We rent out pick-and-place and feeder axes, and our customers are hard on them: units get knocked about, unplugged, and bolted to a new machine every few weeks. I want our own flat brushless servo motor that drives the belt pulley directly. The motor has to give 15 N m all day and 55 N m for a second, at up to 3,000 rpm. With the power off it must hold 20 N m, even when worn. The axes start and stop constantly, so keep the rotor's inertia under 0.004 kg m². The belt pulls 600 N across the middle of the shaft end, and I want 8,000 hours from the bearings at full speed and pull.

It bolts to our existing machines: 160 mm spigot, 4 mm high, and four M10 bolts on a 190 mm circle, screwed in from the machine's side. Shaft end is 24 x 50 mm with an 8 x 7 x 40 key and an M8 centre thread. Nothing may reach more than 170 mm behind the mounting face or need more than 280 mm across, and one person has to lift it, so 15 kg at most. It sits in 40 °C air on an aluminium plate about 450 mm square, with dust and splashes (IP54). The amplifiers in our cabinets stay: 320 V link, 19 A lasting, 75 A for a second, a 24 V brake output, an input for a two-pole resolver, and one for a thermal sensor. Power and signals come in on separate plugs.

We'll build 600 a year. We're a small motor works with our own winding and machining benches, and we can carry only two large shaping tools for this job, plus a few small ones. Our depot must be able to change whatever holds the axis with the power off, and the resolver, without opening the part with the magnets in it.

## Design

**What the axis asks for**

- Torque: 15 N m lasting, 55 N m peak, with no gearing to help.
- Belt: 600 N acts 54 mm in front of the front bearing's middle, and the bearings stand 60 mm apart. The front one carries 600 x 114 / 60 = 1,140 N and the rear one 540 N.
- Heat: at 15 N m and 3,000 rpm I estimate 347 W of losses, to be tested.
- Handling: mounting threads and plugs wear first, so they must be replaceable.

**Getting the torque into a flat, light rotor**

1. *A disc rotor, with the flux along the shaft.* A usual cylindrical rotor at the same 8 kPa of magnetic shear needs a length of 15 / (2π r² x 8,000).
   - At 50 mm radius that is 119 mm. Brake and resolver add about 50 mm, which uses up the 170 mm before end turns and walls.
   - At 80 mm radius it is only 47 mm, but a 10 mm ring of iron and magnets then weighs 1.7 kg and has 0.0097 kg m², over twice the limit.

2. *Two stators, one each side.* The magnets lie in a ring from radius 41 to 81, which is 15,300 mm² a side. Two sides at a mean radius of 61 mm need 15 / (0.0307 x 0.061) = 8 kPa, and 29 kPa at peak. One stator would need twice that. With iron behind the magnets it would also pull the rotor sideways with about 1.6 kN. With two, the pulls cancel and the disc needs no iron.

3. *Ten magnets in a laminate disc.* The 6 mm disc is glass-epoxy laminate G11, listed as phenolic laminate, which carries no eddy currents. Each magnet is a stack of eight insulated slices, glued into a window. A stainless band round the rim takes their outward pull. The magnets weigh 0.58 kg at a 65 mm radius of gyration, which gives 0.0024 kg m². Band, laminate, hub, shaft and brake disc bring it to about 0.0034.

4. *Twelve teeth a side, each in two pieces.* The flux runs along the tooth and then turns sideways into the yoke, which suits pressed powder better than stacked sheet. Segment and shoe are a soft magnetic composite, listed as sintered steel but only pressed and cured, so that its grains stay insulated. The shoe goes on after the coil, so a ready-wound coil drops over the tooth and the slots still end up almost closed. The air gap is 0.8 mm a side.

5. *Flat wire on edge.* Each coil has 12 turns of 4.7 x 0.5 mm copper, and each phase has eight coils in series, so 96 turns. I estimate 0.82 N m/A hot: 15 / 0.82 = 18.3 A, or 7.8 A/mm² in the wire. With some saturation the peak needs about 72 A.

**Getting the heat out**

6. *Finned halves, cast from one die.* Each stator has its back on a 4.5 mm aluminium floor with fins on the other side. Milling the fins from solid would turn most of each blank into chips. One gravity die serves both halves in A356, 1,200 castings a year, and only the machining differs. The shape pays with 1.3° to 2° of draft and stock on the machined faces. With the machine's plate, but without the guard below, I estimate 6 W/K, so 347 / 6 = 58 K over the air: housing 98 °C, coils and magnets about 117 °C. Three thermistors in the rear stator trip at 145 °C. The bare housing would burn fingers, so an eight-sided guard of 2 mm aluminium sheet stands about 6 mm off the fins. Its 8 mm slots let air through but no finger. Four M4 screws hold it to the flange's rim over 20 mm steel spacers, and it is left unpainted under them, so that they earth it.

**Shaft, bearings and flange**

7. *Two 6205 bearings.* At 14 kN capacity the front one lasts (14,000 / 1,140)³ = about 1,850 million turns, or over 10,000 h at 3,000 rpm. It is clamped, because the air gaps hang on it. The rear one floats against a 150 N wave spring.

8. *A 42CrMo4 shaft.* At 55 N m the 20 mm circle left under the output keyway sees 35 MPa in torsion. Bending is checked at the circlip groove in front of the bearing, 23.9 mm across: 600 N x 46 mm / 1,340 mm³ = 21 MPa. A notch factor of 4 makes that 84 MPa, far below the 400 MPa or so that tempered 42CrMo4 bears in rotating bending. The output key's 32 mm of straight flank carries 4,580 N on 3 mm of height, 48 MPa.

9. *A separate flange.* Ears on the housing would spoil the shared casting, and a stripped thread would scrap a half. The 6061-T6 flange is 10.5 mm thick and held by four M8 screws from the front. It also carries the lip seal and, on four flats of its rim, the guard.

**Holding the shaft, where the depot can reach it**

10. *Brake and resolver behind the rear bearing, under their own cover.* The seam stays shut when they are changed.

11. *A spring-applied disc with two friction faces.* Nine springs of 115 N press at 39 mm mean radius. Worn by 0.1 mm and at the lowest friction, 0.30, that gives 2 x 0.30 x 1,005 x 0.039 = 23.5 N m. One face would give 11.8 and fail. A 24 V, 30 W coil releases it. Brass spacers set the 0.2 mm gap and lead the coil's heat to the housing.

12. *The resolver sits in an aluminium carrier* on the back of the brake. Loosening three screws lets it turn to the winding's zero.

**Leads and plugs**

- Two screw-coupled sockets stand on the rear cover, one for power and one for signals, each held from outside by four M3 screws.
- Power crosses from cover to housing through a floating connector that mates as the cover goes on. The signal leads have a loop, so a hand can reach their plug first.
- A terminal box astride the seam joins the two windings. Its board takes the phases to the front stator and on to the rear one.
- No lead crosses a moving joint.

**How the pieces are made**

- Cast, machined and painted: both halves and the rear cover.
- Turned: flange, shaft, hubs, rotor band, brake pot, spacers and resolver carrier.
- Laser-cut: lid, gaskets, rating plate, guard, bearing retainer, clamp rings, brake plate, armature and brake disc. Plate and armature are then ground, and the disc's spline is broached. The guard is folded, welded at its corners and painted.
- Milled: rotor disc. Wound: coils and brake springs. Etched: both boards.
- Small tools: press dies for segment and shoe, a mould for the coil formers, and a steel-rule die for the slot liners.
- Bought: magnets, bearings, seals, wave spring, brake coil, linings, resolver and connectors.

**Order of assembly**

1. Set the segments in the front half. Add the linked winding and the shoes, drive one M4 screw through each shoe and segment, and impregnate the stator. Fit the front bearing and its retainer.
2. Build the rotor: hub pressed on the shaft, magnet disc pinned and screwed to the hub, rear bearing on.
3. Lower the rotor on a jig, which holds it against the magnets' pull. Fit shim and circlip.
4. Close with the finished rear half, and tighten six M5 tie screws.
5. Fit flange and seal, then brake, resolver and signal board.
6. Fit the cover with its sockets, then terminal board and lid.
7. Slide the guard on from behind, set its spacers from the front, and drive its four screws.

For service, four M4 screws free the guard, and four M5 screws the cover. Board, resolver and brake then come off in that order.

**Check against the brief**

- 15 N m lasting, 55 N m peak, 3,000 rpm: to be tested. The estimated 18.3 A and 72 A lie only 4% within the amplifier's 19 A and 75 A, so the torque per amp has to be measured before release. The winding gives 152 V between leads at 3,000 rpm; what 72 A adds to that must be worked out against the 320 V link.
- Holding 20 N m: met by calculation, 23.5 N m when worn by 0.1 mm. That leaves 15% for the springs' tolerance and their loss when hot, both to be measured.
- Inertia: met, about 0.0034 kg m², under the 0.004 allowed.
- Bearing life: met by calculation for fatigue, over 10,000 h against 8,000. The grease has still to be named, and its life at about 100 °C is to be tested.
- Length behind the face: met, 160 of 170 mm, over the guard.
- Across 280 mm: met for the motor alone. A 276 mm circle about the shaft clears the guard's corners. Mated plugs have about 45 mm above the sockets, so angled ones, no higher than that and within the 170 mm, have to come in the box. They are still to be chosen, and aren't in the model.
- Mass: to be weighed with the guard on. The target was 12 kg and the pieces add up to about 14 kg without it. The guard with its screws and spacers adds 0.6 kg, which makes about 14.6 kg of the 15 allowed.
- Mounting face and shaft end: met, drawn to the brief's sizes.
- Amplifier connections: not shown. Its data sheet has to confirm 1.25 A for the brake, 7 V at 10 kHz for the resolver and an input for PTC thermistors.
- IP54, and 15 N m in 40 °C air: to be tested.
- Knocks: open. What a fall does to the guard and the 0.8 mm air gaps needs a drop test.
- Brake and resolver changed with the seam shut: met. The resolver must then be set again.
- Two large tools: met, one die for both housing halves and one for the rear cover.

Weak spots, which stay open:

- The guard is open round the sockets, and there the motor still burns fingers. A shield there has to be added, and on the rating plate, on top of the guard, a warning to let it cool before the plugs are touched. The model has neither yet.
- The guard costs some cooling, so the 15 N m test has to be run with it on, and has to show that the guard itself stays cool enough to touch. A 305 mm plate would make everything about 21 K hotter.
- The M10 threads are plain aluminium, about one diameter long. Frequent remounting will wear them, and then the flange is changed.
- The brake is for holding and emergency stops only. Its spline has 0.2° of play, and the armature's notches add 0.3°.
- Coils stand 1.7 mm from each other and 1.55 mm from the shoes, so the insulation depends on good impregnation. Each stator needs a high-voltage test.
- The housing die shuts off at only 2° beside the terminal box, and will wear there first.

design.py (build123d, millimetres) builds the pieces and their assembly, and ends with product, the parts list, where each made piece names the folder of its shop programs. Its other words: bodies: what moves as one, the first standing still; joins: how the copies of a body hold; joints: a tree, each at 0 in the pose drawn; after: joints that move first; flexible: thin and springy; stops: copies that meet at the end of a range; springs: their two ends; cables: drawn only; order: each copy with the way it comes from, and how far; show: about six seconds of the product at work; stands: false if it is held, hung or bolted down; mounted: what a wall, door or bench holds; part_of: the larger machine; yearly: how many are made in a year; spec: the ratings, loads, sizes and flows of such a product; drives: what moves each axis; tools: tool points with their payload. Part 1 of 3:

FILE: design.py
"""Axial-gap ("pancake") brushless servo motor, size MA-45, with resolver and holding brake.

A disc with ten laminated magnets runs between two stators of twelve coils, one in each finned half housing.
Round pieces are built about Z with +Y up. Names that end in _X are places along the axis, from the flange's face.
"""
import functools
import math

from build123d import *


# Half housing: heights from the seam. Both halves are machined from one casting.
SEAM_X = 55
DRAFT = 2
FIN_COUNT, FIN_R, FIN_T, FIN_DRAFT, FIN_ROUND, FIN_BLEND = 36, 120, 4.4, 1.3, 7, 1.5
FIN_START, FIN_END, SHORT_FIN_END = 4, 41, 36
RIM_R, RIM_H = 109, 8.5
SHELL_R, SHELL_H = 105, 27
RING_R, RING_IN_R, HUB_R, HALF_H = 74.5, 62, 37, 44.5
SEAM_STOCK, STOCK = 3.5, 1.5
ROOM_R, FLOOR_H = 99, 22.5
REGISTER_D, REGISTER_H, SEAM_GAP = 208, 2, 0.1  # liquid sealant fills the gap and rings each tie screw
PILOT_D, PILOT_H, PILOT_PLAY = 142, 3, 0.18
RIB_COUNT, RIB_T = 6, 4
HUB_BORE, BEARING_D, BEARING_BORE, BEARING_W, WAVE_W = 46, 52, 25, 15, 2  # ISO 15 bearing 6205, sealed and greased
BEARING_SEAT_D = BEARING_D + 0.01
INNER_RING_D, BALL_CIRCLE, BALL_D = 34.4, 39, 8
TIE_R, TIE_BOSS_R, TIE_SEAT_H, TIE_ANGLES = 97.5, 5.5, 31, range(30, 360, 60)
DOWEL_ANGLE, DOWEL_D, DOWEL_L = 180, 4, 12
BOX_W, BOX_H, BOX_TOP, BOX_ROUND = 70, 29.5, 119, 6
BOX_WALL, BOX_FLOOR, BOX_UNDER = 3.5, 97, 92
WINDOW_H, WINDOW_W, WINDOW_L, WINDOW_BOTTOM = 21, 9.525, 43, 87  # lead window in the box floor
DUCT_AT, DUCT_W, DUCT_DEPTH, DUCT_END, DUCT_HOLE, DUCT_HOLE_DEPTH = (15, 44), 12.7, 3.2, 84.5, 14, 7  # lead way behind the rear stator
NOTCH_ANGLE, NOTCH_R, NOTCH_L, NOTCH_H = -60, 47, 8, 33  # the leads cross a rib under the brake
LEAD_IN, PLAY = 0.5, 0.04

# Flange
FLANGE_D, FLANGE_T = 213, SEAM_X - HALF_H
SPIGOT_D, SPIGOT_H, RECESS_D, FLANGE_BORE = 160, 4, 88, 26
BOLT_R, BOLT_ANGLES = 95, range(45, 360, 90)
BOLT_X, WASHER_X = (-12, -15, -12, -12), (-2, -14, -2, -2)
FLANGE_SCREW_R, FLANGE_SCREW_ANGLES, FLANGE_SINK_D, FLANGE_SINK = 62.5, range(15, 360, 90), 15, 8.2
FLANGE_BOSS_ANGLES = [-a for a in FLANGE_SCREW_ANGLES]
FLANGE_PILOT_H, SEAL_D, SEAL_W = 4, 35, 7  # DIN 3760 seal 25 x 35 x 7; the flange's back is bedded on the hub in liquid sealant

# Lid of the terminal box
LID_T, LID_PITCH = 1.52, (58, 47)
LID_WASHER_T = 0.4  # serrated washers bite through the paint and earth the lid
GASKET_T, GASKET_SQUEEZED = 1.5, 1.2  # under the lid and the sockets
RATING_PLATE = (46, 30, 0.46)

# Rear cover: heights from its mouth
REAR_X = SEAM_X + HALF_H
COVER_X, COVER_H, COVER_R, COVER_ROUND, COVER_DRAFT = REAR_X - PILOT_H, 54, 75, 5, 1.5
COVER_IN_R, COVER_IN_DRAFT, COVER_BACK_T, COVER_SEAT_H = 70, 2, 4.5, PILOT_H + 0.5
O_RING, GLAND_W, GLAND_H, GLAND_EDGE = (140, 2), 2.6, 1.5, 0.3  # stretched on the pilot, shut in on four sides and squeezed by a quarter
COVER_RIB_COUNT, COVER_RIB_R, COVER_RIB_OUT, COVER_RIB_H = 36, 1.8, 0.9, 45
COVER_SCREW_R, COVER_SCREW_ANGLES, COVER_BOSS_R, COVER_BOSS_H, COVER_SINK_D, COVER_SINK = 62.5, range(45, 360, 90), 8, 44, 10, 6
COVER_SEAL_T, SOCKET_SEAL_T = 1, 0.5  # sealing washers under the screws that go through the cover
SOCKET_X, SOCKET_ANGLE, PAD_R, PAD_W = 130, 22, 73, 33
SOCKET_FOOT, SOCKET_FOOT_T, SOCKET_PITCH, SOCKET_NECK_D, SOCKET_BORE, SOCKET_H = 32, 2.4, 25, 22.5, 20, 18.3
SOCKET_D, SOCKET_THREAD_PITCH, SOCKET_THREAD_L = 25.4, 1.27, 7  # coupling thread 1-20 UNEF for the plug's nut
SOCKET_HOLE, SOCKET_BACK = 20, 8

# Guard: eight sides of slotted sheet round the hot housing, on spacers that stand on flats of the flange's rim
GUARD_SEAT_R, GUARD_SPACER_L, GUARD_T = 105.8, 20, 2.03
GUARD_R = GUARD_SEAT_R + GUARD_SPACER_L + GUARD_T
GUARD_X, GUARD_END_X, GUARD_CORNER, GUARD_BEND = 1, 160, 6, 4
GUARD_SIDES, GUARD_SCREW_ANGLES = range(0, 360, 45), range(0, 360, 90)
GUARD_SLOT, GUARD_SLOT_PITCH, GUARD_SLOT_X = (38, 8), (12.5, 44), 36  # too narrow for a finger
PLUG_WAY_X, PLUG_WAY_H = 104, 70  # behind and above these the guard is open for the plugs
AXIS_Z = GUARD_R + 3.1  # the guard's lowest screw head lies at zero

# Shaft: end 24 x 50 with a DIN 332 M8 centre hole and a DIN 6885 A key 8 x 7 x 40
END_D, END_L, CENTRE_D = 24, 50, (10, 3)
TIP_X = -SPIGOT_H - END_L
BEARING_NIP = 0.15  # the front bearing stands so far out of its seat, and the retainer clamps it
FRONT_BEARING_X, REAR_BEARING_X = SEAM_X - FLOOR_H - BEARING_W + BEARING_NIP, SEAM_X + FLOOR_H
SHIM_D, SHIM_T = 35, 0.5  # DIN 988 shims, chosen to leave under 0.05 between the inner ring and its circlip
JOURNAL_D, SHOULDER_D, COLLAR_D, COLLAR_W, SEAT_D, NECK_D = 25.01, 31, 36, 4, 30, 29.5
PRESS, KEY_FIT = 0.04, 0.03  # the rotor hub's interference, and keyways to P9
BRAKE_SEAT_D, RESOLVER_SEAT_D, NUT_D, TAIL_X = 20, 12, 10, 143.5
CLIP_T, CLIP_GROOVE_W, BEARING_CLIP_D, BRAKE_CLIP_D = 1.2, 1.3, 23.9, 19  # DIN 471 grooves

# Rotor
DISC_D, DISC_T, BAND_T, BAND_EDGE, AIR_GAP = 170, 6, 2, 0.4, 0.8
POLES, MAGNET_IN_R, MAGNET_OUT_R, MAGNET_ROUND, GLUE = 10, 41, 81, 4, 0.05
SPOKE_W = 6  # at this width a magnet's two edges cog against each other
MAGNET_SLICES, BOND_LINE = 8, 0.1  # slices, insulated from each other against eddy currents
ROTOR_FLANGE_D, ROTOR_FLANGE_T, ROTOR_PILOT_D, ROTOR_HUB_L = 64, 7, 44, 22
ROTOR_SCREW_R, ROTOR_SCREW_ANGLES, RING_T = 27, range(0, 360, 45), 1.9
ROTOR_PIN_D, ROTOR_PIN_L = 4, 12  # four spring pins carry the torque from disc to hub
ROTOR_PIN_ANGLES = [a + ROTOR_SCREW_ANGLES.step / 2 for a in ROTOR_SCREW_ANGLES[::2]]
DISC_X = SEAM_X - DISC_T / 2
ROTOR_HUB_X = DISC_X - ROTOR_FLANGE_T
RETAINER_D, RETAINER_SCREW_R, RETAINER_SCREW_ANGLES = 66, 29.5, range(0, 360, 60)  # it passes through the finished stator

# Stator: twelve teeth of soft magnetic composite a side, each a segment and a shoe with a coil of flat wire between them
TOOTH_ANGLES = range(0, 360, 30)
SLOT_ANGLE = TOOTH_ANGLES.step / 2
YOKE_IN_R, YOKE_OUT_R, YOKE_T, YOKE_JOINT = 36, 86, 6, 0.1
TOOTH_NOSE_R, TOOTH_SIDE, TOOTH_ROUND = 45, 32, 4.5
TOOTH_FACE = DISC_T / 2 + AIR_GAP
SEGMENT_H = FLOOR_H - TOOTH_FACE
TOOTH_H = SEGMENT_H - YOKE_T
SHOE_IN_R, SHOE_OUT_R, SHOE_ARC, SHOE_ROUND, SHOE_T, SHOE_H = 39, 82, 26, 1.5, 2.5, 8
PIP_RADII, PIP_D, PIP_H, PIP_DRAFT, PIP_PLAY = (48, 75.5), 4, 1, 10, 0.1  # two pips on the segment locate its shoe
TOOTH_SCREW_R, TOOTH_SINK_D, TOOTH_SINK = 67.5, 7.6, 5.5
LINER_IN_R, LINER_OUT_R, LINER_T = 34, 88, 0.2
FORMER_T, FORMER_FLANGE_T, FORMER_FLANGE_R, FORMER_DRAFT, FORMER_PLAY = 1, 1.1, 11.4, 0.5, 0.2
FORMER_TOP, FORMER_FOOT = SHOE_T + LINER_T + 0.1, TOOTH_H - LINER_T
WIRE_W, WIRE_T, WIRE_PITCH, TURNS, TAIL_L = 4.7, 0.5, 0.6, 12, 15.5  # a coil stays 1.5 from its neighbours and from the shoe
COIL_IN_R = TOOTH_ROUND + FORMER_PLAY + FORMER_T + 0.4  # enamel and draft leave 0.28 a side
COIL_BENDS = (90 + SLOT_ANGLE, 180 - 2 * SLOT_ANGLE, 90 + SLOT_ANGLE)
COIL_H = (TURNS - 1 + COIL_BENDS[1] / 360) * WIRE_PITCH + WIRE_T
COIL_SINK = FORMER_FOOT - FORMER_FLANGE_T - COIL_H
THERMISTOR_D, THERMISTOR_L, THERMISTOR_ANGLES = 3.5, 5, (-45, 15, 75)  # one between two coils of each phase, in the rear stator, which runs hotter

# Brake: springs apply it, 24 V releases it
BRAKE_D, BRAKE_BORE, BRAKE_R, BRAKE_ANGLES, BRAKE_BOSS_W = 114, 44, 51, range(0, 360, 120), 14
BRAKE_SINK_D, BRAKE_SINK = BRAKE_D + 1, 2  # its seat in the rear housing
BRAKE_PLATE_T, ARMATURE_T, BRAKE_GAP, POT_H, POT_CHAMFER = 3, 6, 0.2, 18, 3
LINING_D, LINING_BORE, LINING_T, BRAKE_DISC_T = 88, 68, 1, 3.04
GROOVE_IN_R, GROOVE_OUT_R, GROOVE_DEPTH, BRAKE_LEAD_ANGLE, BRAKE_LEAD_R = 33, 45, 12.5, 160, 39
SPRING_ANGLES = [a for a in range(0, 360, 30) if a not in BRAKE_ANGLES]
SPRING_D, SPRING_WIRE, SPRING_L, SPRING_FREE, SPRING_COILS, SPRING_HOLE = 7.2, 1.4, 15, 19, 7, 7.8
SPACER_D, SPACER_PILOT_D, SPACER_PILOT_H, SPACER_EDGE = 12, 8, 2.5, 0.3
SPACER_L = BRAKE_DISC_T + 2 * LINING_T + ARMATURE_T + BRAKE_GAP
BRAKE_HUB_X, BRAKE_HUB_L = 93.5, 18
SPLINE_MODULE, SPLINE_TEETH, SPLINE_PRESSURE_ANGLE, SPLINE_BACKLASH = 1, 36, 20, 0.06  # 0.2 degrees of play
BRAKE_HUB_D, BRAKE_DISC_BORE = SPLINE_MODULE * (SPLINE_TEETH + 2), SPLINE_MODULE * (SPLINE_TEETH - 1.6)
BRAKE_X = REAR_X - BRAKE_SINK
LINING_X = BRAKE_X + BRAKE_PLATE_T
POT_X = LINING_X + SPACER_L
POT_BACK_X, POT_SINK_D, POT_SINK = POT_X + POT_H, 9.5, 5.5

# Power connector between rear housing and cover: it mates as the cover goes on
DOCK_ANGLE, DOCK_R, DOCK_W, DOCK_T, DOCK_H, DOCK_GAP = -78, 61.5, 27.5, 7.5, 30, 0.5
DOCK_NOSE_L, DOCK_WALL, DOCK_POLE_PITCH, DOCK_EAR_PITCH, DOCK_EAR_T, DOCK_EAR_OUT, DOCK_SCREW_PITCH = 8, 1, 6, 36, 3, 1.5, 16
DOCK_PLUG_H = COVER_X + COVER_H - COVER_BACK_T - REAR_X - DOCK_H - DOCK_GAP

# Keys to DIN 6885 A: middle along the axis, shaft diameter, width, height, length, depth in the shaft
OUTPUT_KEY = (TIP_X + END_L / 2, END_D, 8, 7, 40, 4)
ROTOR_KEY = (ROTOR_HUB_X + ROTOR_HUB_L / 2, SEAT_D, 8, 7, 18, 4)
BRAKE_KEY = (BRAKE_HUB_X + BRAKE_HUB_L / 2, BRAKE_SEAT_D, 6, 6, 14, 3.5)

# Resolver, size 15
RESOLVER_X, RESOLVER_D, RESOLVER_W, RESOLVER_GAP_D = 121, 36.8, 16, 22
CARRIER_D, CARRIER_LIP_D, CARRIER_LIP_T, CLAMP_T, CLAMP_NIP = 60, 33, 1.5, 1.52, 0.1
CLAMP_SCREW_R, CLAMP_SCREW_ANGLES = 25.5, range(0, 360, 120)
CARRIER_X = RESOLVER_X - CARRIER_LIP_T
NUT_X = RESOLVER_X + RESOLVER_W

# Boards
BOARD_T, BOARD_ROUND, BOARD_HOLE, BOARD_SEAT_D = 1.6, 2, 3.2, 7
TERMINAL_LIFT, SIGNAL_LIFT = 5, 3  # live pins stay 3 from the box's floor
TERMINAL_BOARD, TERMINAL_HOLES, TERMINAL_PITCH, TERMINAL_ROW = (61, 28), (54, 18), 7.5, 6.5
SIGNAL_BOARD, SIGNAL_BOARD_R, SIGNAL_SCREW_ANGLES = (26, 64), 44, (75, 105)
SIGNAL_PLUGS = {"J1": (0, 27), "J2": (0, 0), "J3": (9.3, 14), "J4": (0, -28)}
EARTH_ANGLE = FLANGE_BOSS_ANGLES[1]

STANDING, UPWARD = (Align.CENTER, Align.CENTER, Align.MIN), (180, 0, 0)
PITCH = {3: 0.5, 4: 0.7, 5: 0.8, 8: 1.25, 10: 1.5}
CLEARANCE = {3: 3.4, 4: 4.5, 5: 5.5, 8: 9}
REAM_STOCK, REAM_PAST = 0.2, 0.6
# Reamed holes: diameter and depth
TIGHT_DOWEL_HOLE, FREE_DOWEL_HOLE, SPACER_HOLE = (DOWEL_D - 0.02, 7), (DOWEL_D + 0.03, 7), (SPACER_PILOT_D, SPACER_PILOT_H + 0.5)
# Tapped holes: size and depth of thread
FLANGE_THREAD, TIE_THREAD, COVER_THREAD, BRAKE_THREAD, CENTRE_THREAD = (8, 15.6), (5, 17), (5, 12), (5, 15), (8, 19)
TOOTH_THREAD, RETAINER_THREAD, LID_THREAD, EARTH_THREAD, POT_THREAD, DOCK_THREAD = (4, 10), (3, 9), (3, 9), (4, 9), (3, 9), (3, 6.5)
GUARD_THREAD = (4, 9)


def slope(degrees):
    return math.tan(math.radians(degrees))


def spot(radius, angle):
    """A place on a circle; the angle counts from the top."""
    return (-radius * math.sin(math.radians(angle)), radius * math.cos(math.radians(angle)))


def spots(radius, angles, z=0):
    return [(*spot(radius, a), z) for a in angles]


def swung(angle, *point):
    """A point, turned about the axis."""
    return tuple((Rot(0, 0, angle) * Pos(*point)).position)


def outline(*corners):
    """A face through corners (x, y), or (x, y, radius) where they are rounded."""
    with BuildSketch(mode=Mode.PRIVATE) as sketch:
        with BuildLine():
            Polyline(*[c[:2] for c in corners], close=True)
        make_face()
        for x, y, radius in [c for c in corners if len(c) == 3]:
            fillet(sketch.vertices().sort_by_distance((x, y, 0))[0], radius)
    return sketch.sketch


def section(*corners):
    """Half section of a round piece, through corners (radius, z)."""
    return Plane.XZ * outline(*corners)


def symmetric(*corners):
    """A face in the XZ plane, from the corners of its right half."""
    return section(*corners, *[(-c[0], *c[1:]) for c in corners[::-1]])


def ring_section(bore, outside, width, edge=0.0, z=0.0):
    a, b, top = bore / 2, outside / 2, z + width
    if not edge:
        return section((a, z), (b, z), (b, top), (a, top))
    return section((a, z + edge), (a + edge, z), (b - edge, z), (b, z + edge), (b, top - edge), (b - edge, top), (a + edge, top), (a, top - edge))


def drill_depth(size, depth):
    """How deep the tap drill's full diameter goes."""
    return depth + 2 * PITCH[size]


@functools.cache
def tapped(size, depth):
    """A blind tapped hole, from z = 0 down, with the cone of its drill."""
    core, floor = (size - PITCH[size]) / 2, -drill_depth(size, depth)
    with BuildPart(mode=Mode.PRIVATE) as hole:
        revolve(section((0, 0), (size / 2, 0), (size / 2, -depth), (core, -depth), (core, floor), (0, floor - core * slope(20))), Axis.Z)
    return hole.part


@functools.cache
def reamed(size, depth):
    """A blind reamed hole, from z = 0 down; its flat drill goes a little deeper."""
    core, floor = round(size - REAM_STOCK, 1) / 2, -depth - REAM_PAST
    with BuildPart(mode=Mode.PRIVATE) as hole:
        revolve(section((0, 0), (size / 2, 0), (size / 2, -depth), (core, -depth), (core, floor), (0, floor)), Axis.Z)
    return hole.part


def level(y):
    """A plane that looks up, y above the axis; its own y runs along -Z."""
    return Plane((0, y, 0), (1, 0, 0), (0, 1, 0))


def wedge(half_angle, inset):
    """A sector about +Y whose flanks are set in."""
    tip = inset / math.sin(math.radians(half_angle))
    return outline((0, tip), (FIN_R * slope(half_angle), tip + FIN_R), (-FIN_R * slope(half_angle), tip + FIN_R))


def dock_holes(pitch, out=0.0, z=0.0):
    """Two screws of the power connector."""
    return [swung(DOCK_ANGLE, s * pitch / 2, DOCK_R + out, z) for s in (-1, 1)]


def keyway_top(key):
    """From the axis to the roof of the hub's keyway."""
    _, shaft, _, height, _, depth = key
    return shaft / 2 + height - depth + 0.3


# ---------------------------------------------------------------- housings

def fin(root, end, corner):
    tip = FIN_R - (end - FIN_START) * slope(DRAFT)
    thin = FIN_T / 2 - (HALF_H - FIN_START) * slope(FIN_DRAFT)
    with BuildPart(mode=Mode.PRIVATE) as blade:
        side = outline((root - (FIN_R - tip), FIN_START), (FIN_R, FIN_START), (tip, end, corner), (root, end))
        extrude(Plane.YZ * side, FIN_T, both=True)
        taper = outline((-FIN_T / 2, FIN_START), (FIN_T / 2, FIN_START), (thin, HALF_H), (-thin, HALF_H))
        extrude(Plane.XZ * taper, FIN_R + 1, both=True, mode=Mode.INTERSECT)
        crest = [e for e in blade.edges() if e.center().Z > FIN_START + 1 and abs(e.center().X) > 1 and e.center().Y > root + 1]
        fillet(crest, 0.8)
    return blade.part


def terminal_box():
    """Half of the box, solid, with what joins it to the wall."""
    side, roof = BOX_W / 2, BOX_TOP + 2
    flank = [(side - 0.3, -SEAM_STOCK), (side, FIN_START), (side - (BOX_H - FIN_START) * slope(FIN_DRAFT), BOX_H, BOX_ROUND)]
    with BuildPart(mode=Mode.PRIVATE) as box:
        extrude(symmetric(*flank), 2 * FIN_R, both=True)
        extrude(Plane.YZ * outline((BOX_UNDER - 10, -SEAM_STOCK), (roof - 0.3, -SEAM_STOCK), (roof, FIN_START), (roof - BOX_H * slope(DRAFT), FIN_START + BOX_H),
                                   (BOX_UNDER - 8, FIN_START + BOX_H)), BOX_W, both=True, mode=Mode.INTERSECT)
        # a thicker wall over the lead way
        with BuildSketch(Plane.XY.offset(SHELL_H - 1)):
            with Locations((DUCT_AT[0], RING_R + 2)):
                Rectangle(DUCT_W + 8, 20)
        extrude(amount=BOX_H - SHELL_H + 1, taper=10)
        # webs fill the narrow angle between the box and the next fins
        web = outline((side - 2, BOX_FLOOR), spot(SHELL_R - 2, -20), spot(FIN_R - 4, -20), (side - 2, spot(FIN_R - 4, -20)[1]))
        with BuildSketch(Plane.XY.offset(FIN_START)):
            add(web)
            mirror(about=Plane.YZ)
        extrude(amount=BOX_H - BOX_ROUND - FIN_START, dir=(0, 0, 1), taper=DRAFT)
    return box.part


def housing_bosses():
    """Bosses for the tie, flange, cover and brake screws, and the ribs between hub and ring."""
    height = HALF_H + STOCK + 1 - SHELL_H
    with BuildPart(mode=Mode.PRIVATE) as bosses:
        with Locations(spots(TIE_R, TIE_ANGLES, SHELL_H - 1)):
            Cone(TIE_BOSS_R, TIE_BOSS_R - 0.3, TIE_SEAT_H + 2 - SHELL_H, align=STANDING)
        with BuildSketch(Plane.XY.offset(SHELL_H - 1)):
            with Locations([Rot(0, 0, a) * Pos(0, TIE_R + TIE_BOSS_R) for a in TIE_ANGLES]):
                Rectangle(3, 2.4)
        extrude(amount=TIE_SEAT_H + 2 - SHELL_H, taper=FIN_DRAFT)
        for radius, angles, boss in ((FLANGE_SCREW_R, FLANGE_BOSS_ANGLES, 8), (COVER_SCREW_R, COVER_SCREW_ANGLES, 6)):
            with Locations(spots(radius, angles, SHELL_H - 1)):
                Cone(boss + height * slope(DRAFT), boss, height, align=STANDING)
        with BuildSketch(Plane.XY.offset(SHELL_H - 1)):
            with Locations([Rot(0, 0, a) * Pos(0, BRAKE_R - 9) for a in BRAKE_ANGLES]):
                SlotCenterToCenter(18, BRAKE_BOSS_W, rotation=90)
        extrude(amount=height, taper=DRAFT)
        with BuildSketch(Plane.XY.offset(SHELL_H - 1)):
            with PolarLocations((HUB_R + RING_IN_R) / 2, RIB_COUNT, 90):
                Rectangle(RING_IN_R - HUB_R + 6, RIB_T + 1)
        extrude(amount=FIN_END + 1 - SHELL_H, taper=DRAFT)
    return bosses.part


@functools.cache
def housing_outside():
    """The skin of a half housing as cast. The die parts where the fins begin."""
    top, lean = HALF_H + STOCK, slope(DRAFT)
    rise = (top - SHELL_H) * lean
    long_fin, short_fin = fin(RING_R - 3, FIN_END, FIN_ROUND), fin(TIE_R + TIE_BOSS_R + 0.6, SHORT_FIN_END, 3)
    box, bosses = terminal_box(), housing_bosses()
    with BuildPart(mode=Mode.PRIVATE) as skin:
        revolve(section((0, FIN_START), (RIM_R, FIN_START), (RIM_R - 0.2, RIM_H, 0.8), (SHELL_R, RIM_H, 1.8),
                        (SHELL_R - (SHELL_H - RIM_H) * lean, SHELL_H, 1), (RING_R + rise, SHELL_H, 2), (RING_R, top), (RING_IN_R, top),
                        (RING_IN_R - rise, SHELL_H, 3), (HUB_R + rise, SHELL_H, 3), (HUB_R, top), (0, top)), Axis.Z)
        add([Rot(0, 0, a) * long_fin for a in range(0, 360, 360 // FIN_COUNT) if a not in TIE_ANGLES])
        fillet([e for e in skin.edges(Select.NEW) if e.center().Z > FIN_START + 0.1], FIN_BLEND)
        # the rim below the parting, the box, the bosses, and short fins that leave room for the tie screws
        with BuildPart():
            revolve(section((0, -SEAM_STOCK), (RIM_R - 0.3, -SEAM_STOCK), (RIM_R, FIN_START), (0, FIN_START)), Axis.Z)
            add([box, bosses, *[Rot(0, 0, a) * short_fin for a in TIE_ANGLES]])
    return skin.part


@functools.cache
def housing_room():
    """What the die's core leaves hollow: stator room, bearing pocket and terminal box."""
    floor, lean = FLOOR_H - 1, slope(DRAFT)
    deep = floor + SEAM_STOCK
    with BuildPart(mode=Mode.PRIVATE) as room:
        pocket, step = BEARING_D / 2 - STOCK, FLOOR_H + BEARING_W - STOCK
        revolve(section((0, -SEAM_STOCK), (ROOM_R, -SEAM_STOCK), (ROOM_R - deep * lean, floor, 2), (pocket, floor), (pocket - 0.5, step, 1),
                        (HUB_BORE / 2 - STOCK, step), (HUB_BORE / 2 - STOCK - 0.2, FIN_END - 2, 2), (0, FIN_END - 2)), Axis.Z)
        with Locations(spots(TIE_R, [*TIE_ANGLES, DOWEL_ANGLE], -SEAM_STOCK)):
            Cone(TIE_BOSS_R, TIE_BOSS_R + deep * lean, deep, align=STANDING, mode=Mode.SUBTRACT)
        extrude(Plane.YZ * outline((BOX_UNDER, -SEAM_STOCK), (FIN_R, -SEAM_STOCK), (FIN_R, floor), (BOX_UNDER - deep * lean, floor)), BOX_W, both=True, mode=Mode.SUBTRACT)
        # the box's corners stay solid for the lid screws
        wide, end, post = BOX_W / 2 - BOX_WALL, BOX_H - BOX_WALL, (LID_PITCH[0] / 2 - 5, LID_PITCH[1] / 2 - 5)
        flank = [(wide + 0.2, -SEAM_STOCK), (wide - 0.5, post[1], 1.5), (post[0], post[1], 4), (post[0] - 0.3, end, 1.5)]
        with BuildPart():
            extrude(symmetric(*flank), 2 * FIN_R, both=True)
            extrude(Plane.YZ * outline((BOX_FLOOR + 0.2, -SEAM_STOCK), (FIN_R + 5, -SEAM_STOCK), (FIN_R + 5, BOX_H), (BOX_FLOOR + 1.2, BOX_H)), BOX_W, both=True, mode=Mode.INTERSECT)
    return room.part


@functools.cache
def half_housing():
    """The casting with the cuts that both halves share."""
    outside, room = housing_outside(), housing_room()
    bore, pilot, yoke, far = HUB_BORE / 2, (PILOT_D - PILOT_PLAY) / 2, YOKE_OUT_R + GLUE, HALF_H + 2 * STOCK
    with BuildPart(mode=Mode.PRIVATE) as half:
        add(outside)
        with BuildPart(mode=Mode.SUBTRACT):
            add(room)
            # stator seat, hub bore, end face and pilot
            revolve(section((0, 0), (yoke, 0), (yoke, FLOOR_H), (bore, FLOOR_H), (bore, HALF_H - LEAD_IN), (bore + LEAD_IN, HALF_H), (pilot - 0.3, HALF_H),
                            (pilot, HALF_H - 0.3), (pilot, HALF_H - PILOT_H), (RING_R + 2, HALF_H - PILOT_H), (RING_R + 2, far), (0, far)), Axis.Z)
            with Locations(spots(TOOTH_SCREW_R, TOOTH_ANGLES, FLOOR_H)):
                add(tapped(*TOOTH_THREAD), rotation=UPWARD)
            # terminal box: rim, lead window, board seats and lid screws
            with Locations(level(BOX_TOP)):
                Box(BOX_W + 4, 2 * HALF_H, 5, align=STANDING)
            with BuildSketch(level(WINDOW_BOTTOM)):
                with Locations((0, -WINDOW_H)):
                    SlotOverall(WINDOW_L, WINDOW_W)
            extrude(amount=BOX_TOP - WINDOW_BOTTOM)
            for s in (-1, 1):
                with Locations(level(BOX_FLOOR).location * Pos(s * TERMINAL_HOLES[0] / 2, -TERMINAL_HOLES[1] / 2)):
                    Cylinder(BOARD_SEAT_D / 2, 3, align=STANDING)
                    Cylinder(1.5, BOX_FLOOR - BOX_UNDER + 1, rotation=UPWARD, align=STANDING)
                with Locations(level(BOX_TOP).location * Pos(s * LID_PITCH[0] / 2, -LID_PITCH[1] / 2)):
                    add(tapped(*LID_THREAD))
    return half.part


def bearing_seat(depth):
    seat = BEARING_SEAT_D / 2
    return section((0, FLOOR_H), (seat + LEAD_IN, FLOOR_H), (seat, FLOOR_H + LEAD_IN), (seat, FLOOR_H + depth), (0, FLOOR_H + depth))


def make_front_housing():
    casting, register, below = half_housing(), REGISTER_D / 2, -SEAM_STOCK - 1
    with BuildPart() as housing:
        add(casting)
        with BuildPart(mode=Mode.SUBTRACT):
            revolve(section((0, below), (FIN_R + 10, below), (FIN_R + 10, 0), (register + LEAD_IN, 0), (register, LEAD_IN), (register, REGISTER_H), (0, REGISTER_H)), Axis.Z)
            revolve(bearing_seat(BEARING_W - BEARING_NIP), Axis.Z)
            with Locations(spots(TIE_R, TIE_ANGLES)):
                Cylinder(CLEARANCE[5] / 2, TIE_SEAT_H, align=STANDING)
            with Locations(spots(TIE_R, TIE_ANGLES, TIE_SEAT_H)):
                Cylinder(TIE_BOSS_R, 2, align=STANDING)
            with Locations(spots(FLANGE_SCREW_R, FLANGE_BOSS_ANGLES, HALF_H)):
                add(tapped(*FLANGE_THREAD))
            with Locations(spots(RETAINER_SCREW_R, RETAINER_SCREW_ANGLES, FLOOR_H)):
                add(tapped(*RETAINER_THREAD), rotation=UPWARD)
            with Locations(spots(TIE_R, [DOWEL_ANGLE], REGISTER_H)):
                add(reamed(*TIGHT_DOWEL_HOLE), rotation=UPWARD)
    return housing.part


def brake_seat():
    """(radius, z) of the brake's recess, from its rim to the hub's bore."""
    rim, floor = BRAKE_SINK_D / 2, HALF_H - BRAKE_SINK
    return [(rim + LEAD_IN, HALF_H), (rim, HALF_H - LEAD_IN), (rim, floor), (HUB_BORE / 2 + LEAD_IN, floor), (HUB_BORE / 2 - LEAD_IN, floor - 2 * LEAD_IN)]


def make_rear_housing():
    casting, register, below = half_housing(), REGISTER_D / 2 - PLAY, -SEAM_STOCK - 1
    with BuildPart() as housing:
        add(casting)
        with BuildPart(mode=Mode.SUBTRACT):
            revolve(section((0, below), (FIN_R + 10, below), (FIN_R + 10, SEAM_GAP), (register, SEAM_GAP), (register, LEAD_IN - REGISTER_H),
                            (register - LEAD_IN, -REGISTER_H), (0, -REGISTER_H)), Axis.Z)
            revolve(bearing_seat(BEARING_W + WAVE_W), Axis.Z)
            with Locations(spots(TIE_R, TIE_ANGLES, -REGISTER_H)):
                add(tapped(*TIE_THREAD), rotation=UPWARD)
            with Locations(spots(TIE_R, [DOWEL_ANGLE], -REGISTER_H)):
                add(reamed(*FREE_DOWEL_HOLE), rotation=UPWARD)
            # lead way from the rear cover to the terminal box
            with BuildSketch(Plane.XY.offset(FLOOR_H + DUCT_DEPTH)):
                with Locations((DUCT_AT[0], (DUCT_AT[1] + DUCT_END) / 2)):
                    SlotCenterToCenter(DUCT_END - DUCT_AT[1], DUCT_W, rotation=90)
            extrude(amount=-DUCT_DEPTH - 2)
            with Locations((*DUCT_AT, FLOOR_H)):
                Cylinder(DUCT_HOLE / 2, DUCT_HOLE_DEPTH, align=STANDING)
            with BuildSketch(Plane.XY.offset(NOTCH_H)):
                with Locations(Rot(0, 0, NOTCH_ANGLE) * Pos(0, NOTCH_R)):
                    SlotCenterToCenter(NOTCH_L, DUCT_W)
            extrude(amount=HALF_H - NOTCH_H)
            # the brake's seat, and the screws of cover, brake, power connector and earth
            revolve(section((0, HALF_H), *brake_seat(), (0, brake_seat()[-1][1])), Axis.Z)
            with Locations(spots(COVER_SCREW_R, COVER_SCREW_ANGLES, HALF_H)):
                add(tapped(*COVER_THREAD))
            with Locations(spots(BRAKE_R, BRAKE_ANGLES, HALF_H - BRAKE_SINK)):
                add(tapped(*BRAKE_THREAD))
                add(reamed(*SPACER_HOLE))
            with Locations(dock_holes(DOCK_EAR_PITCH, DOCK_EAR_OUT, HALF_H)):
                add(tapped(*DOCK_THREAD))
            with Locations(spots(FLANGE_SCREW_R, [EARTH_ANGLE], HALF_H)):
                add(tapped(*EARTH_THREAD))
    return housing.part


def guard_seat(radius, angle):
    """A place over the middle of the flange's rim, that looks outward."""
    return Rot(0, 0, angle) * level(radius).location * Pos(0, -FLANGE_T / 2)


def make_flange():
    """z = 0 is the mounting face: spigot 160, four M10 on a 190 circle."""
    rim, spigot, recess, pilot, seal = FLANGE_D / 2, SPIGOT_D / 2, RECESS_D / 2, (HUB_BORE - PLAY) / 2, SEAL_D / 2
    back, c = FLANGE_T + FLANGE_PILOT_H, LEAD_IN
    with BuildPart() as flange:
        revolve(section((FLANGE_BORE / 2, 0), (recess, 0), (recess, c - SPIGOT_H), (recess + c, -SPIGOT_H), (spigot - c, -SPIGOT_H), (spigot, c - SPIGOT_H), (spigot, 0),
                        (rim - c, 0), (rim, c), (rim, FLANGE_T - c), (rim - c, FLANGE_T), (pilot, FLANGE_T), (pilot, back - c), (pilot - c, back),
                        (seal + c, back), (seal, back - c), (seal, back - SEAL_W), (FLANGE_BORE / 2, back - SEAL_W)), Axis.Z)
        with Locations(spots(BOLT_R, BOLT_ANGLES)):
            Hole(5)
        with Locations([Location(p, UPWARD) for p in spots(FLANGE_SCREW_R, FLANGE_SCREW_ANGLES, -SPIGOT_H)]):
            CounterBoreHole(CLEARANCE[8] / 2, FLANGE_SINK_D / 2, FLANGE_SINK)
        with Locations([guard_seat(GUARD_SEAT_R, a) for a in GUARD_SCREW_ANGLES]):
            Box(40, 2 * FLANGE_T, 5, align=STANDING, mode=Mode.SUBTRACT)
            add(tapped(*GUARD_THREAD), mode=Mode.SUBTRACT)
    return flange.part


def pad(angle):
    """The seat of a socket on the rear cover."""
    return Rot(0, 0, angle) * level(PAD_R).location * Pos(0, COVER_X - SOCKET_X)


@functools.cache
def cover_outside():
    """The skin of the rear cover as cast, with stock at its mouth, on its back and on the pads."""
    lean, top = slope(COVER_DRAFT), COVER_H + STOCK
    with BuildPart(mode=Mode.PRIVATE) as rib:
        revolve(section((0, 0), (COVER_RIB_R + 0.3, 0), (COVER_RIB_R - 0.3, COVER_RIB_H + 3, 1.2), (0, COVER_RIB_H + 3)), Axis.Z)
    with BuildPart(mode=Mode.PRIVATE) as skin:
        revolve(section((0, -STOCK), (COVER_R, -STOCK), (COVER_R - (top + STOCK) * lean, top, COVER_ROUND + STOCK), (0, top)), Axis.Z)
        clear = [a for a in range(-180, 180, 360 // COVER_RIB_COUNT) if abs(abs(a) - SOCKET_ANGLE) > 16]
        with Locations([Rot(0, 0, a) * Pos(0, COVER_R + COVER_RIB_OUT - COVER_RIB_R, -3) * Rot(COVER_DRAFT, 0, 0) for a in clear]):
            add(rib.part)
        for a in (SOCKET_ANGLE, -SOCKET_ANGLE):
            with BuildSketch(Plane.XY.offset(-STOCK)):
                with Locations(Rot(0, 0, a) * Pos(0, PAD_R + 2.2 - 5)):
                    Rectangle(PAD_W + 2, 10)
            extrude(amount=SOCKET_X - COVER_X + SOCKET_FOOT / 2 + STOCK, taper=COVER_DRAFT)
        split(bisect_by=Plane.XY.offset(-STOCK))
        # the screws' wells are cored
        with Locations(spots(COVER_SCREW_R, COVER_SCREW_ANGLES, top)):
            Cone(COVER_SINK_D / 2 - 1.3, COVER_SINK_D / 2 - 1, COVER_SINK, align=(Align.CENTER, Align.CENTER, Align.MAX), mode=Mode.SUBTRACT)
    return skin.part


@functools.cache
def cover_room():
    """The hollow of the rear cover, with four bosses for its screws."""
    deep = COVER_H - COVER_BACK_T + STOCK
    with BuildPart(mode=Mode.PRIVATE) as room:
        revolve(section((0, -STOCK), (COVER_IN_R, -STOCK), (COVER_IN_R - deep * slope(COVER_IN_DRAFT), deep - STOCK, 2), (0, deep - STOCK)), Axis.Z)
        for a in COVER_SCREW_ANGLES:
            for z, r in ((COVER_BOSS_H, COVER_BOSS_R), (deep - STOCK, COVER_BOSS_R + 0.5)):
                with BuildSketch(Plane.XY.offset(z)):
                    with Locations(Rot(0, 0, a) * Pos(0, COVER_SCREW_R + 5)):
                        SlotCenterToCenter(10, 2 * r, rotation=90)
            loft(ruled=True, mode=Mode.SUBTRACT)
    return room.part


def cover_mouth():
    """(radius, z) of the O-ring's gland and of the seat for the housing's pilot."""
    seat = PILOT_D / 2
    return [(seat + GLAND_W, 0), (seat + GLAND_W, GLAND_H), (seat + GLAND_EDGE, GLAND_H), (seat, GLAND_H + GLAND_EDGE), (seat, COVER_SEAT_H)]


def make_rear_cover():
    with BuildPart() as cover:
        add(cover_outside())
        add(cover_room(), mode=Mode.SUBTRACT)
        revolve(section((0, -2 * STOCK), (COVER_R + 5, -2 * STOCK), (COVER_R + 5, 0), *cover_mouth(), (0, COVER_SEAT_H)), Axis.Z, mode=Mode.SUBTRACT)
        split(bisect_by=Plane.XY.offset(COVER_H), keep=Keep.BOTTOM)
        with Locations(spots(COVER_SCREW_R, COVER_SCREW_ANGLES, COVER_H)):
            CounterBoreHole(CLEARANCE[5] / 2, COVER_SINK_D / 2, COVER_SINK)
        with Locations(dock_holes(DOCK_SCREW_PITCH, z=COVER_H)):
            Hole(CLEARANCE[3] / 2, COVER_BACK_T)
        with Locations(pad(SOCKET_ANGLE), pad(-SOCKET_ANGLE)):
            Box(PAD_W + 17, 2 * COVER_H, 5, align=STANDING, mode=Mode.SUBTRACT)
            Hole(SOCKET_HOLE / 2, 8)
            with GridLocations(SOCKET_PITCH, SOCKET_PITCH, 2, 2):
                Hole(1.5, 8)
    return cover.part


def make_box_lid():
    with BuildPart() as lid:
        with BuildSketch():
            RectangleRounded(BOX_W, 2 * BOX_H, BOX_ROUND)
            with GridLocations(*LID_PITCH, 2, 2):
                Circle(CLEARANCE[3] / 2, mode=Mode.SUBTRACT)
        extrude(amount=LID_T)
    return lid.part


def make_lid_gasket():
    with BuildPart() as gasket:
        with BuildSketch():
            RectangleRounded(BOX_W - 1, 2 * BOX_H - 1, BOX_ROUND)
            RectangleRounded(BOX_W - 2 * BOX_WALL, LID_PITCH[1] - 10, 1.5, mode=Mode.SUBTRACT)
            RectangleRounded(LID_PITCH[0] - 10, 2 * (BOX_H - BOX_WALL), 1.5, mode=Mode.SUBTRACT)
            with GridLocations(*LID_PITCH, 2, 2):
                Circle(CLEARANCE[3] / 2, mode=Mode.SUBTRACT)
        extrude(amount=GASKET_T)
    return gasket.part


def socket_foot():
    with BuildSketch(mode=Mode.PRIVATE) as foot:
        RectangleRounded(SOCKET_FOOT, SOCKET_FOOT, 3.5)
        with GridLocations(SOCKET_PITCH, SOCKET_PITCH, 2, 2):
            Circle(CLEARANCE[3] / 2, mode=Mode.SUBTRACT)
    return foot.sketch


def make_socket_gasket():
    with BuildPart() as gasket:
        extrude(socket_foot(), GASKET_T)
        Hole(SOCKET_HOLE / 2)
    return gasket.part


def make_rating_plate():
    with BuildPart() as plate:
        with BuildSketch():
            RectangleRounded(*RATING_PLATE[:2], 2)
        extrude(amount=RATING_PLATE[2])
    return plate.part


def guard_shape(inset=0.0):
    """The guard's outside or, set in by the sheet, its hollow."""
    half = GUARD_SIDES.step / 2
    corner = (GUARD_R - inset) / math.cos(math.radians(half))
    face = outline(*[(*spot(corner, a + half), GUARD_CORNER - inset) for a in GUARD_SIDES])
    with BuildPart(mode=Mode.PRIVATE) as body:
        extrude(Pos(0, 0, GUARD_X - inset) * face, GUARD_END_X - GUARD_X, dir=(0, 0, 1))
        fillet(body.faces().sort_by(Axis.Z)[-1].edges(), GUARD_BEND - inset)
    return body.part


def guard_slots(rows):
    """What the slots take from one side of the guard, in rows from the front."""
    across, along = GUARD_SLOT_PITCH
    with BuildPart(mode=Mode.PRIVATE) as slots:
        with BuildSketch(Plane.XY.offset(-2 * GUARD_T)):
            with Locations((0, -GUARD_SLOT_X - (rows - 1) * along / 2)):
                with GridLocations(across, along, 8, rows):
                    SlotOverall(*GUARD_SLOT, rotation=90)
        extrude(amount=3 * GUARD_T)
    return slots.part


def make_guard():
    """z = 0 lies in the flange's face. The top stays whole over the terminal box, and carries the rating plate."""
    short, full = guard_slots(2), guard_slots(3)
    with BuildPart() as guard:
        add(guard_shape())
        add(guard_shape(GUARD_T), mode=Mode.SUBTRACT)
        with Locations((0, PLUG_WAY_H, PLUG_WAY_X)):
            Box(3 * GUARD_R, GUARD_R, GUARD_R, align=(Align.CENTER, Align.MIN, Align.MIN), mode=Mode.SUBTRACT)
        add([Rot(0, 0, a) * level(GUARD_R).location * (short if a in (45, 315) else full) for a in GUARD_SIDES[1:]], mode=Mode.SUBTRACT)
        with BuildSketch(Plane.XY.offset(GUARD_END_X - 2 * GUARD_T)):
            with Locations([Rot(0, 0, a) * Pos(0, 85) for a in range(60, 301, 15)]):
                SlotOverall(54, GUARD_SLOT[1], rotation=90)
        extrude(amount=3 * GUARD_T, mode=Mode.SUBTRACT)
        with Locations([guard_seat(GUARD_R, a) for a in GUARD_SCREW_ANGLES]):
            Hole(CLEARANCE[4] / 2, 2 * GUARD_T)
    return guard.part


def flat_ring(bore, outside, thickness, radius, angles, hole):
    with BuildPart() as ring:
        with BuildSketch():
            Circle(outside / 2)
            Circle(bore / 2, mode=Mode.SUBTRACT)
            with Locations(spots(radius, angles)):
                Circle(hole / 2, mode=Mode.SUBTRACT)
        extrude(amount=thickness)
    return ring.part


def sleeve(bore, outside, width, edge=0.0):
    with BuildPart() as ring:
        revolve(ring_section(bore, outside, width, edge), Axis.Z)
    return ring.part


def make_bearing_retainer():
    """It bears on the outer ring, and dishes like a spring until its rim meets the housing."""
    return flat_ring(HUB_BORE, RETAINER_D, RING_T, RETAINER_SCREW_R, RETAINER_SCREW_ANGLES, CLEARANCE[3])


# ---------------------------------------------------------------- rotor

# The shaft's steps from its tip: diameter, and where it ends
SHAFT_STEPS = [(END_D, -SPIGOT_H), (JOURNAL_D, FRONT_BEARING_X + BEARING_W), (SHOULDER_D, ROTOR_HUB_X - COLLAR_W), (COLLAR_D, ROTOR_HUB_X),
               (SEAT_D + PRESS, ROTOR_HUB_X + ROTOR_HUB_L), (NECK_D, REAR_BEARING_X), (JOURNAL_D, BRAKE_HUB_X), (BRAKE_SEAT_D - 0.02, RESOLVER_X),
               (RESOLVER_SEAT_D - 0.02, NUT_X - 1.5), (NUT_D, TAIL_X)]
# Its grooves: diameter, start, width
SHAFT_GROOVES = [(BEARING_CLIP_D, FRONT_BEARING_X - SHIM_T - CLIP_T, CLIP_GROOVE_W), (BRAKE_CLIP_D, BRAKE_HUB_X + BRAKE_HUB_L, CLIP_GROOVE_W), (NUT_D - 1.5, NUT_X - 1.5, 2)]


def shaft_profile(steps):
    """(radius, z) from tip to tail, with a lead-in on each outside corner."""
    points = [(steps[0][0] / 2 - 1, TIP_X), (steps[0][0] / 2, TIP_X + 1)]
    for (d, z), (following, _) in zip(steps, [*steps[1:], (0, 0)]):
        a, b = d / 2, following / 2
        c = min(LEAD_IN, abs(a - b) * 0.6) if following else 0.8
        if b > a:
            points += [(a, z), (b - c, z), (b, z + c)]
        elif a - b > LEAD_IN:
            points += [(a, z - c), (a - c, z), (b, z)]
        else:
            points += [(a, z - 1.5), (b, z)]
    return points


def make_shaft():
    """z = 0 lies in the flange's face."""
    with BuildPart() as shaft:
        revolve(section((0, TIP_X), *shaft_profile(SHAFT_STEPS)), Axis.Z)
        for d, z, width in SHAFT_GROOVES:
            revolve(ring_section(d, COLLAR_D, width, z=z), Axis.Z, mode=Mode.SUBTRACT)
        for z, d, width, _, length, depth in (OUTPUT_KEY, ROTOR_KEY, BRAKE_KEY):
            with BuildSketch(level(d / 2 - depth)):
                with Locations((0, -z)):
                    SlotOverall(length, width - KEY_FIT, rotation=90)
            extrude(amount=depth + 1, mode=Mode.SUBTRACT)
        with Locations(Location((0, 0, TIP_X), UPWARD)):
            add(tapped(*CENTRE_THREAD), mode=Mode.SUBTRACT)
            CounterSinkHole(3, CENTRE_D[0] / 2, 4, 60)
        revolve(section((0, TAIL_X), (CENTRE_D[1] / 2, TAIL_X), (0, TAIL_X - CENTRE_D[1] / 2 / slope(30))), Axis.Z, mode=Mode.SUBTRACT)
    return shaft.part


def make_rotor_hub():
    bore, pilot, rim, c = SEAT_D / 2, (ROTOR_PILOT_D - PLAY) / 2, ROTOR_FLANGE_D / 2, LEAD_IN
    with BuildPart() as hub:
        revolve(section((bore, c), (bore + c, 0), (rim - c, 0), (rim, c), (rim, ROTOR_FLANGE_T), (pilot, ROTOR_FLANGE_T), (pilot, ROTOR_HUB_L - c),
                        (pilot - c, ROTOR_HUB_L), (bore + c, ROTOR_HUB_L), (bore, ROTOR_HUB_L - c)), Axis.Z)
        Box(ROTOR_KEY[2], keyway_top(ROTOR_KEY), ROTOR_HUB_L, align=(Align.CENTER, Align.MIN, Align.MIN), mode=Mode.SUBTRACT)
        with Locations(spots(ROTOR_SCREW_R, ROTOR_SCREW_ANGLES)):
            Hole(2)
        with Locations(spots(ROTOR_SCREW_R, ROTOR_PIN_ANGLES)):
            Hole(ROTOR_PIN_D / 2)
    return hub.part


def magnet_face(grow=0.0):
    with BuildSketch(mode=Mode.PRIVATE) as face:
        Circle(MAGNET_OUT_R + grow)
        Circle(MAGNET_IN_R - grow, mode=Mode.SUBTRACT)
        add(wedge(180 / POLES, SPOKE_W / 2 - grow), mode=Mode.INTERSECT)
        fillet(face.vertices(), MAGNET_ROUND + grow)
    return face.sketch


def make_rotor_disc():
    """Glass-fibre laminate, which carries no eddy currents."""
    window = magnet_face(GLUE)
    with BuildPart() as disc:
        with BuildSketch():
            Circle(DISC_D / 2)
            Circle(ROTOR_PILOT_D / 2, mode=Mode.SUBTRACT)
            with PolarLocations(0, POLES):
                add(window, mode=Mode.SUBTRACT)
            with Locations(spots(ROTOR_SCREW_R, ROTOR_SCREW_ANGLES)):
                Circle(CLEARANCE[4] / 2, mode=Mode.SUBTRACT)
            with Locations(spots(ROTOR_SCREW_R, ROTOR_PIN_ANGLES)):
                Circle(ROTOR_PIN_D / 2, mode=Mode.SUBTRACT)
        extrude(amount=DISC_T)
    return disc.part


def make_magnet():
    """A bonded stack of slices. The insulating bond lines go right through, and are drawn on the faces only"""
    box = magnet_face().bounding_box()
    with BuildPart() as magnet:
        extrude(magnet_face(), DISC_T)
        with Locations([(0, box.center().Y, z) for z in (0, DISC_T)]):
            with GridLocations(0, box.size.Y / MAGNET_SLICES, 1, MAGNET_SLICES - 1):
                Box(box.size.X + 2, BOND_LINE, 4 * BOND_LINE, mode=Mode.SUBTRACT)
    return magnet.part


def make_rotor_band():
    """Bonded on the disc against the magnets' outward pull."""
    bore, rim, c = DISC_D / 2 + GLUE, DISC_D / 2 + BAND_T, BAND_EDGE
    with BuildPart() as band:
        revolve(section((bore, c), (bore + c, 0), (rim - c, 0), (rim, c), (rim, DISC_T), (bore, DISC_T)), Axis.Z)
    return band.part


def make_rotor_clamp_ring():
    return flat_ring(ROTOR_PILOT_D + 0.4, ROTOR_FLANGE_D, RING_T, ROTOR_SCREW_R, ROTOR_SCREW_ANGLES, CLEARANCE[4])


# ---------------------------------------------------------------- stator

def tooth_corners():
    """Centres of the tooth's three round corners; its flanks run along the slots."""
    x, y = spot(TOOTH_SIDE, -SLOT_ANGLE)
    return [(0, TOOTH_NOSE_R), (x, TOOTH_NOSE_R + y), (-x, TOOTH_NOSE_R + y)]


def tooth_face(radius):
    with BuildSketch(mode=Mode.PRIVATE) as face:
        Polygon(*tooth_corners(), align=None)
        offset(amount=radius)
    return face.sketch


def yoke_face():
    with BuildSketch(mode=Mode.PRIVATE) as face:
        Circle(YOKE_OUT_R)
        Circle(YOKE_IN_R, mode=Mode.SUBTRACT)
        add(wedge(TOOTH_ANGLES.step / 2, YOKE_JOINT / 2), mode=Mode.INTERSECT)
        fillet(face.vertices(), 0.8)
    return face.sketch


def shoe_face():
    with BuildSketch(mode=Mode.PRIVATE) as face:
        Circle(SHOE_OUT_R)
        Circle(SHOE_IN_R, mode=Mode.SUBTRACT)
        add(wedge(SHOE_ARC / 2, 0), mode=Mode.INTERSECT)
        fillet(face.vertices(), SHOE_ROUND)
    return face.sketch


def pips(play=0.0):
    """The segment's pips or, with play, the shoe's dimples."""
    foot, height = (PIP_D + play) / 2, PIP_H + 2 * play
    with BuildPart(mode=Mode.PRIVATE) as cones:
        with Locations([Location((0, r, SHOE_H), UPWARD) for r in PIP_RADII]):
            Cone(foot, foot - height * slope(PIP_DRAFT), height, align=STANDING)
    return cones.part


def make_stator_segment():
    """Yoke and tooth root. In the segment, the shoe and the former z = 0 is the shoe's face at the air gap."""
    with BuildPart() as segment:
        extrude(Pos(0, 0, SHOE_H) * tooth_face(TOOTH_ROUND), TOOTH_H - SHOE_H)
        extrude(Pos(0, 0, TOOTH_H) * yoke_face(), YOKE_T)
        add(pips())
        with Locations((0, TOOTH_SCREW_R)):
            Hole(CLEARANCE[4] / 2)
    return segment.part


def make_tooth_shoe():
    """It goes on after the coil and all but closes the slots, so that the magnets pass an even face."""
    with BuildPart() as shoe:
        extrude(shoe_face(), SHOE_T)
        extrude(tooth_face(TOOTH_ROUND), SHOE_H)
        add(pips(PIP_PLAY), mode=Mode.SUBTRACT)
        with Locations(Location((0, TOOTH_SCREW_R, 0), UPWARD)):
            CounterBoreHole(CLEARANCE[4] / 2, TOOTH_SINK_D / 2, TOOTH_SINK)
    return shoe.part


def make_slot_liner():
    """Class F polyester insulation (DMD): one sheet lies on the yokes, and one under the shoes."""
    window = tooth_face(TOOTH_ROUND + FORMER_PLAY)
    with BuildPart() as liner:
        with BuildSketch():
            Circle(LINER_OUT_R)
            Circle(LINER_IN_R, mode=Mode.SUBTRACT)
            with PolarLocations(0, len(TOOTH_ANGLES)):
                add(window, mode=Mode.SUBTRACT)
        extrude(amount=LINER_T)
    return liner.part


def former_taper(radius):
    """A body of the tooth's outline that widens toward the yoke."""
    with BuildPart(mode=Mode.PRIVATE) as body:
        loft([Pos(0, 0, z) * tooth_face(radius + (z - FORMER_TOP) * slope(FORMER_DRAFT)).face() for z in (FORMER_TOP, FORMER_FOOT)], ruled=True)
    return body.part


def make_coil_former():
    with BuildPart() as former:
        add(former_taper(TOOTH_ROUND + FORMER_PLAY + FORMER_T))
        extrude(Pos(0, 0, FORMER_FOOT - FORMER_FLANGE_T) * tooth_face(FORMER_FLANGE_R), FORMER_FLANGE_T)
        fillet(former.faces().filter_by(Plane.XY).sort_by(Axis.Z)[1].inner_wires()[0].edges(), FORMER_T / 4)
        add(former_taper(TOOTH_ROUND + FORMER_PLAY), mode=Mode.SUBTRACT)
    return former.part


def make_coil():
    """Enamelled flat wire, wound on edge; it climbs in the corners. Start and finish run on outward as tails, whose ends are stripped for the links."""
    nose, right, left = tooth_corners()
    radius, heading, z, runs = COIL_IN_R + WIRE_W / 2, 90, WIRE_T / 2 - WIRE_PITCH * COIL_BENDS[0] / 360, []
    wire = section((COIL_IN_R, -WIRE_T / 2), (COIL_IN_R + WIRE_W, -WIRE_T / 2), (COIL_IN_R + WIRE_W, WIRE_T / 2), (COIL_IN_R, WIRE_T / 2))
    for before, corner, angle in zip((right, left, nose), (left, nose, right), COIL_BENDS):
        rise = WIRE_PITCH * angle / 360
        with BuildPart() as run:
            extrude(wire, math.dist(before, corner), dir=(0, -1, 0))
            sweep(wire, Edge.make_helix(WIRE_PITCH, rise, radius), is_frenet=True)
        runs.append(Pos(*corner, z) * Rot(0, 0, heading) * run.part)
        heading, z = heading + angle, z + rise
    with BuildPart() as coil:
        add([Pos(0, 0, k * WIRE_PITCH) * run for k in range(TURNS) for run in runs][1:-1])
        extrude(Pos(*left, WIRE_T / 2) * Rot(0, 0, 180 + SLOT_ANGLE) * wire, TAIL_L, dir=spot(1, SLOT_ANGLE))
        extrude(Pos(*nose, COIL_H - WIRE_T / 2) * Rot(0, 0, -SLOT_ANGLE) * wire, TOOTH_SIDE + TAIL_L, dir=spot(1, -SLOT_ANGLE))
    return coil.part


# ---------------------------------------------------------------- brake and resolver

def make_brake_plate():
    return flat_ring(LINING_BORE - 4, BRAKE_D, BRAKE_PLATE_T, BRAKE_R, BRAKE_ANGLES, SPACER_PILOT_D + 0.3)

def spline_face(root_d, tip_d, backlash=0.0):
    """The outline of the brake's involute spline, with a tooth on +X."""
    pitch_r, pressure = SPLINE_MODULE * SPLINE_TEETH / 2, math.radians(SPLINE_PRESSURE_ANGLE)
    base, root, tip = pitch_r * math.cos(pressure), root_d / 2, tip_d / 2

    def flank(tooth, side, r):
        roll = math.acos(min(base / r, 1))
        half = (math.pi * SPLINE_MODULE / 2 - backlash) / (2 * pitch_r) + math.tan(pressure) - pressure - math.tan(roll) + roll
        return spot(r, 360 * tooth / SPLINE_TEETH + side * math.degrees(half) - 90)

    with BuildSketch(mode=Mode.PRIVATE) as face:
        with BuildLine():
            for k in range(SPLINE_TEETH):
                for side in (-1, 1):
                    ThreePointArc(*[flank(k, side, r) for r in (max(root, base), pitch_r, tip)])
                    if root < base:
                        Line(flank(k, side, root), flank(k, side, base))
                RadiusArc(flank(k, 1, tip), flank(k, -1, tip), tip)
                RadiusArc(flank(k + 1, -1, root), flank(k, 1, root), root)
        make_face()
    return face.sketch


def disc_spline():
    return spline_face(BRAKE_DISC_BORE, BRAKE_HUB_D + SPLINE_MODULE / 2)


def make_brake_disc():
    """It carries a friction lining on each face, and slides on the spline of its hub."""
    with BuildPart() as disc:
        Cylinder(LINING_D / 2, BRAKE_DISC_T, align=STANDING)
        extrude(disc_spline(), BRAKE_DISC_T, dir=(0, 0, 1), mode=Mode.SUBTRACT)
    return disc.part


def make_brake_armature():
    """Its notches ride on the spacers, which take the braking torque."""
    with BuildPart() as armature:
        with BuildSketch():
            Circle(BRAKE_D / 2)
            Circle(BRAKE_BORE / 2, mode=Mode.SUBTRACT)
            with Locations([Rot(0, 0, a) * Pos(0, BRAKE_R + 5) for a in BRAKE_ANGLES]):
                SlotCenterToCenter(10, SPACER_D + 0.3, rotation=90, mode=Mode.SUBTRACT)
        extrude(amount=ARMATURE_T)
    return armature.part


def make_brake_pot():
    """z = 0 is the pole face."""
    bore, rim, c = BRAKE_BORE / 2, BRAKE_D / 2, LEAD_IN
    with BuildPart() as pot:
        revolve(section((bore, c), (bore + c, 0), (rim - c, 0), (rim, c), (rim, POT_H - POT_CHAMFER), (rim - POT_CHAMFER, POT_H), (bore + c, POT_H), (bore, POT_H - c)), Axis.Z)
        revolve(ring_section(2 * GROOVE_IN_R, 2 * GROOVE_OUT_R, GROOVE_DEPTH), Axis.Z, mode=Mode.SUBTRACT)
        with Locations(spots(BRAKE_R, SPRING_ANGLES)):
            Hole(SPRING_HOLE / 2, SPRING_L - BRAKE_GAP)
        with Locations(spots(BRAKE_R, BRAKE_ANGLES)):
            add(reamed(*SPACER_HOLE), rotation=UPWARD, mode=Mode.SUBTRACT)
        with Locations(spots(BRAKE_R, BRAKE_ANGLES, POT_H)):
            CounterBoreHole(CLEARANCE[5] / 2, POT_SINK_D / 2, POT_SINK)
        with Locations(spots(BRAKE_LEAD_R, [BRAKE_LEAD_ANGLE])):
            Hole(CLEARANCE[5] / 2)
        with Locations(spots(CLAMP_SCREW_R, CLAMP_SCREW_ANGLES, POT_H) + spots(BRAKE_R, SIGNAL_SCREW_ANGLES, POT_H)):
            add(tapped(*POT_THREAD), mode=Mode.SUBTRACT)
    return pot.part
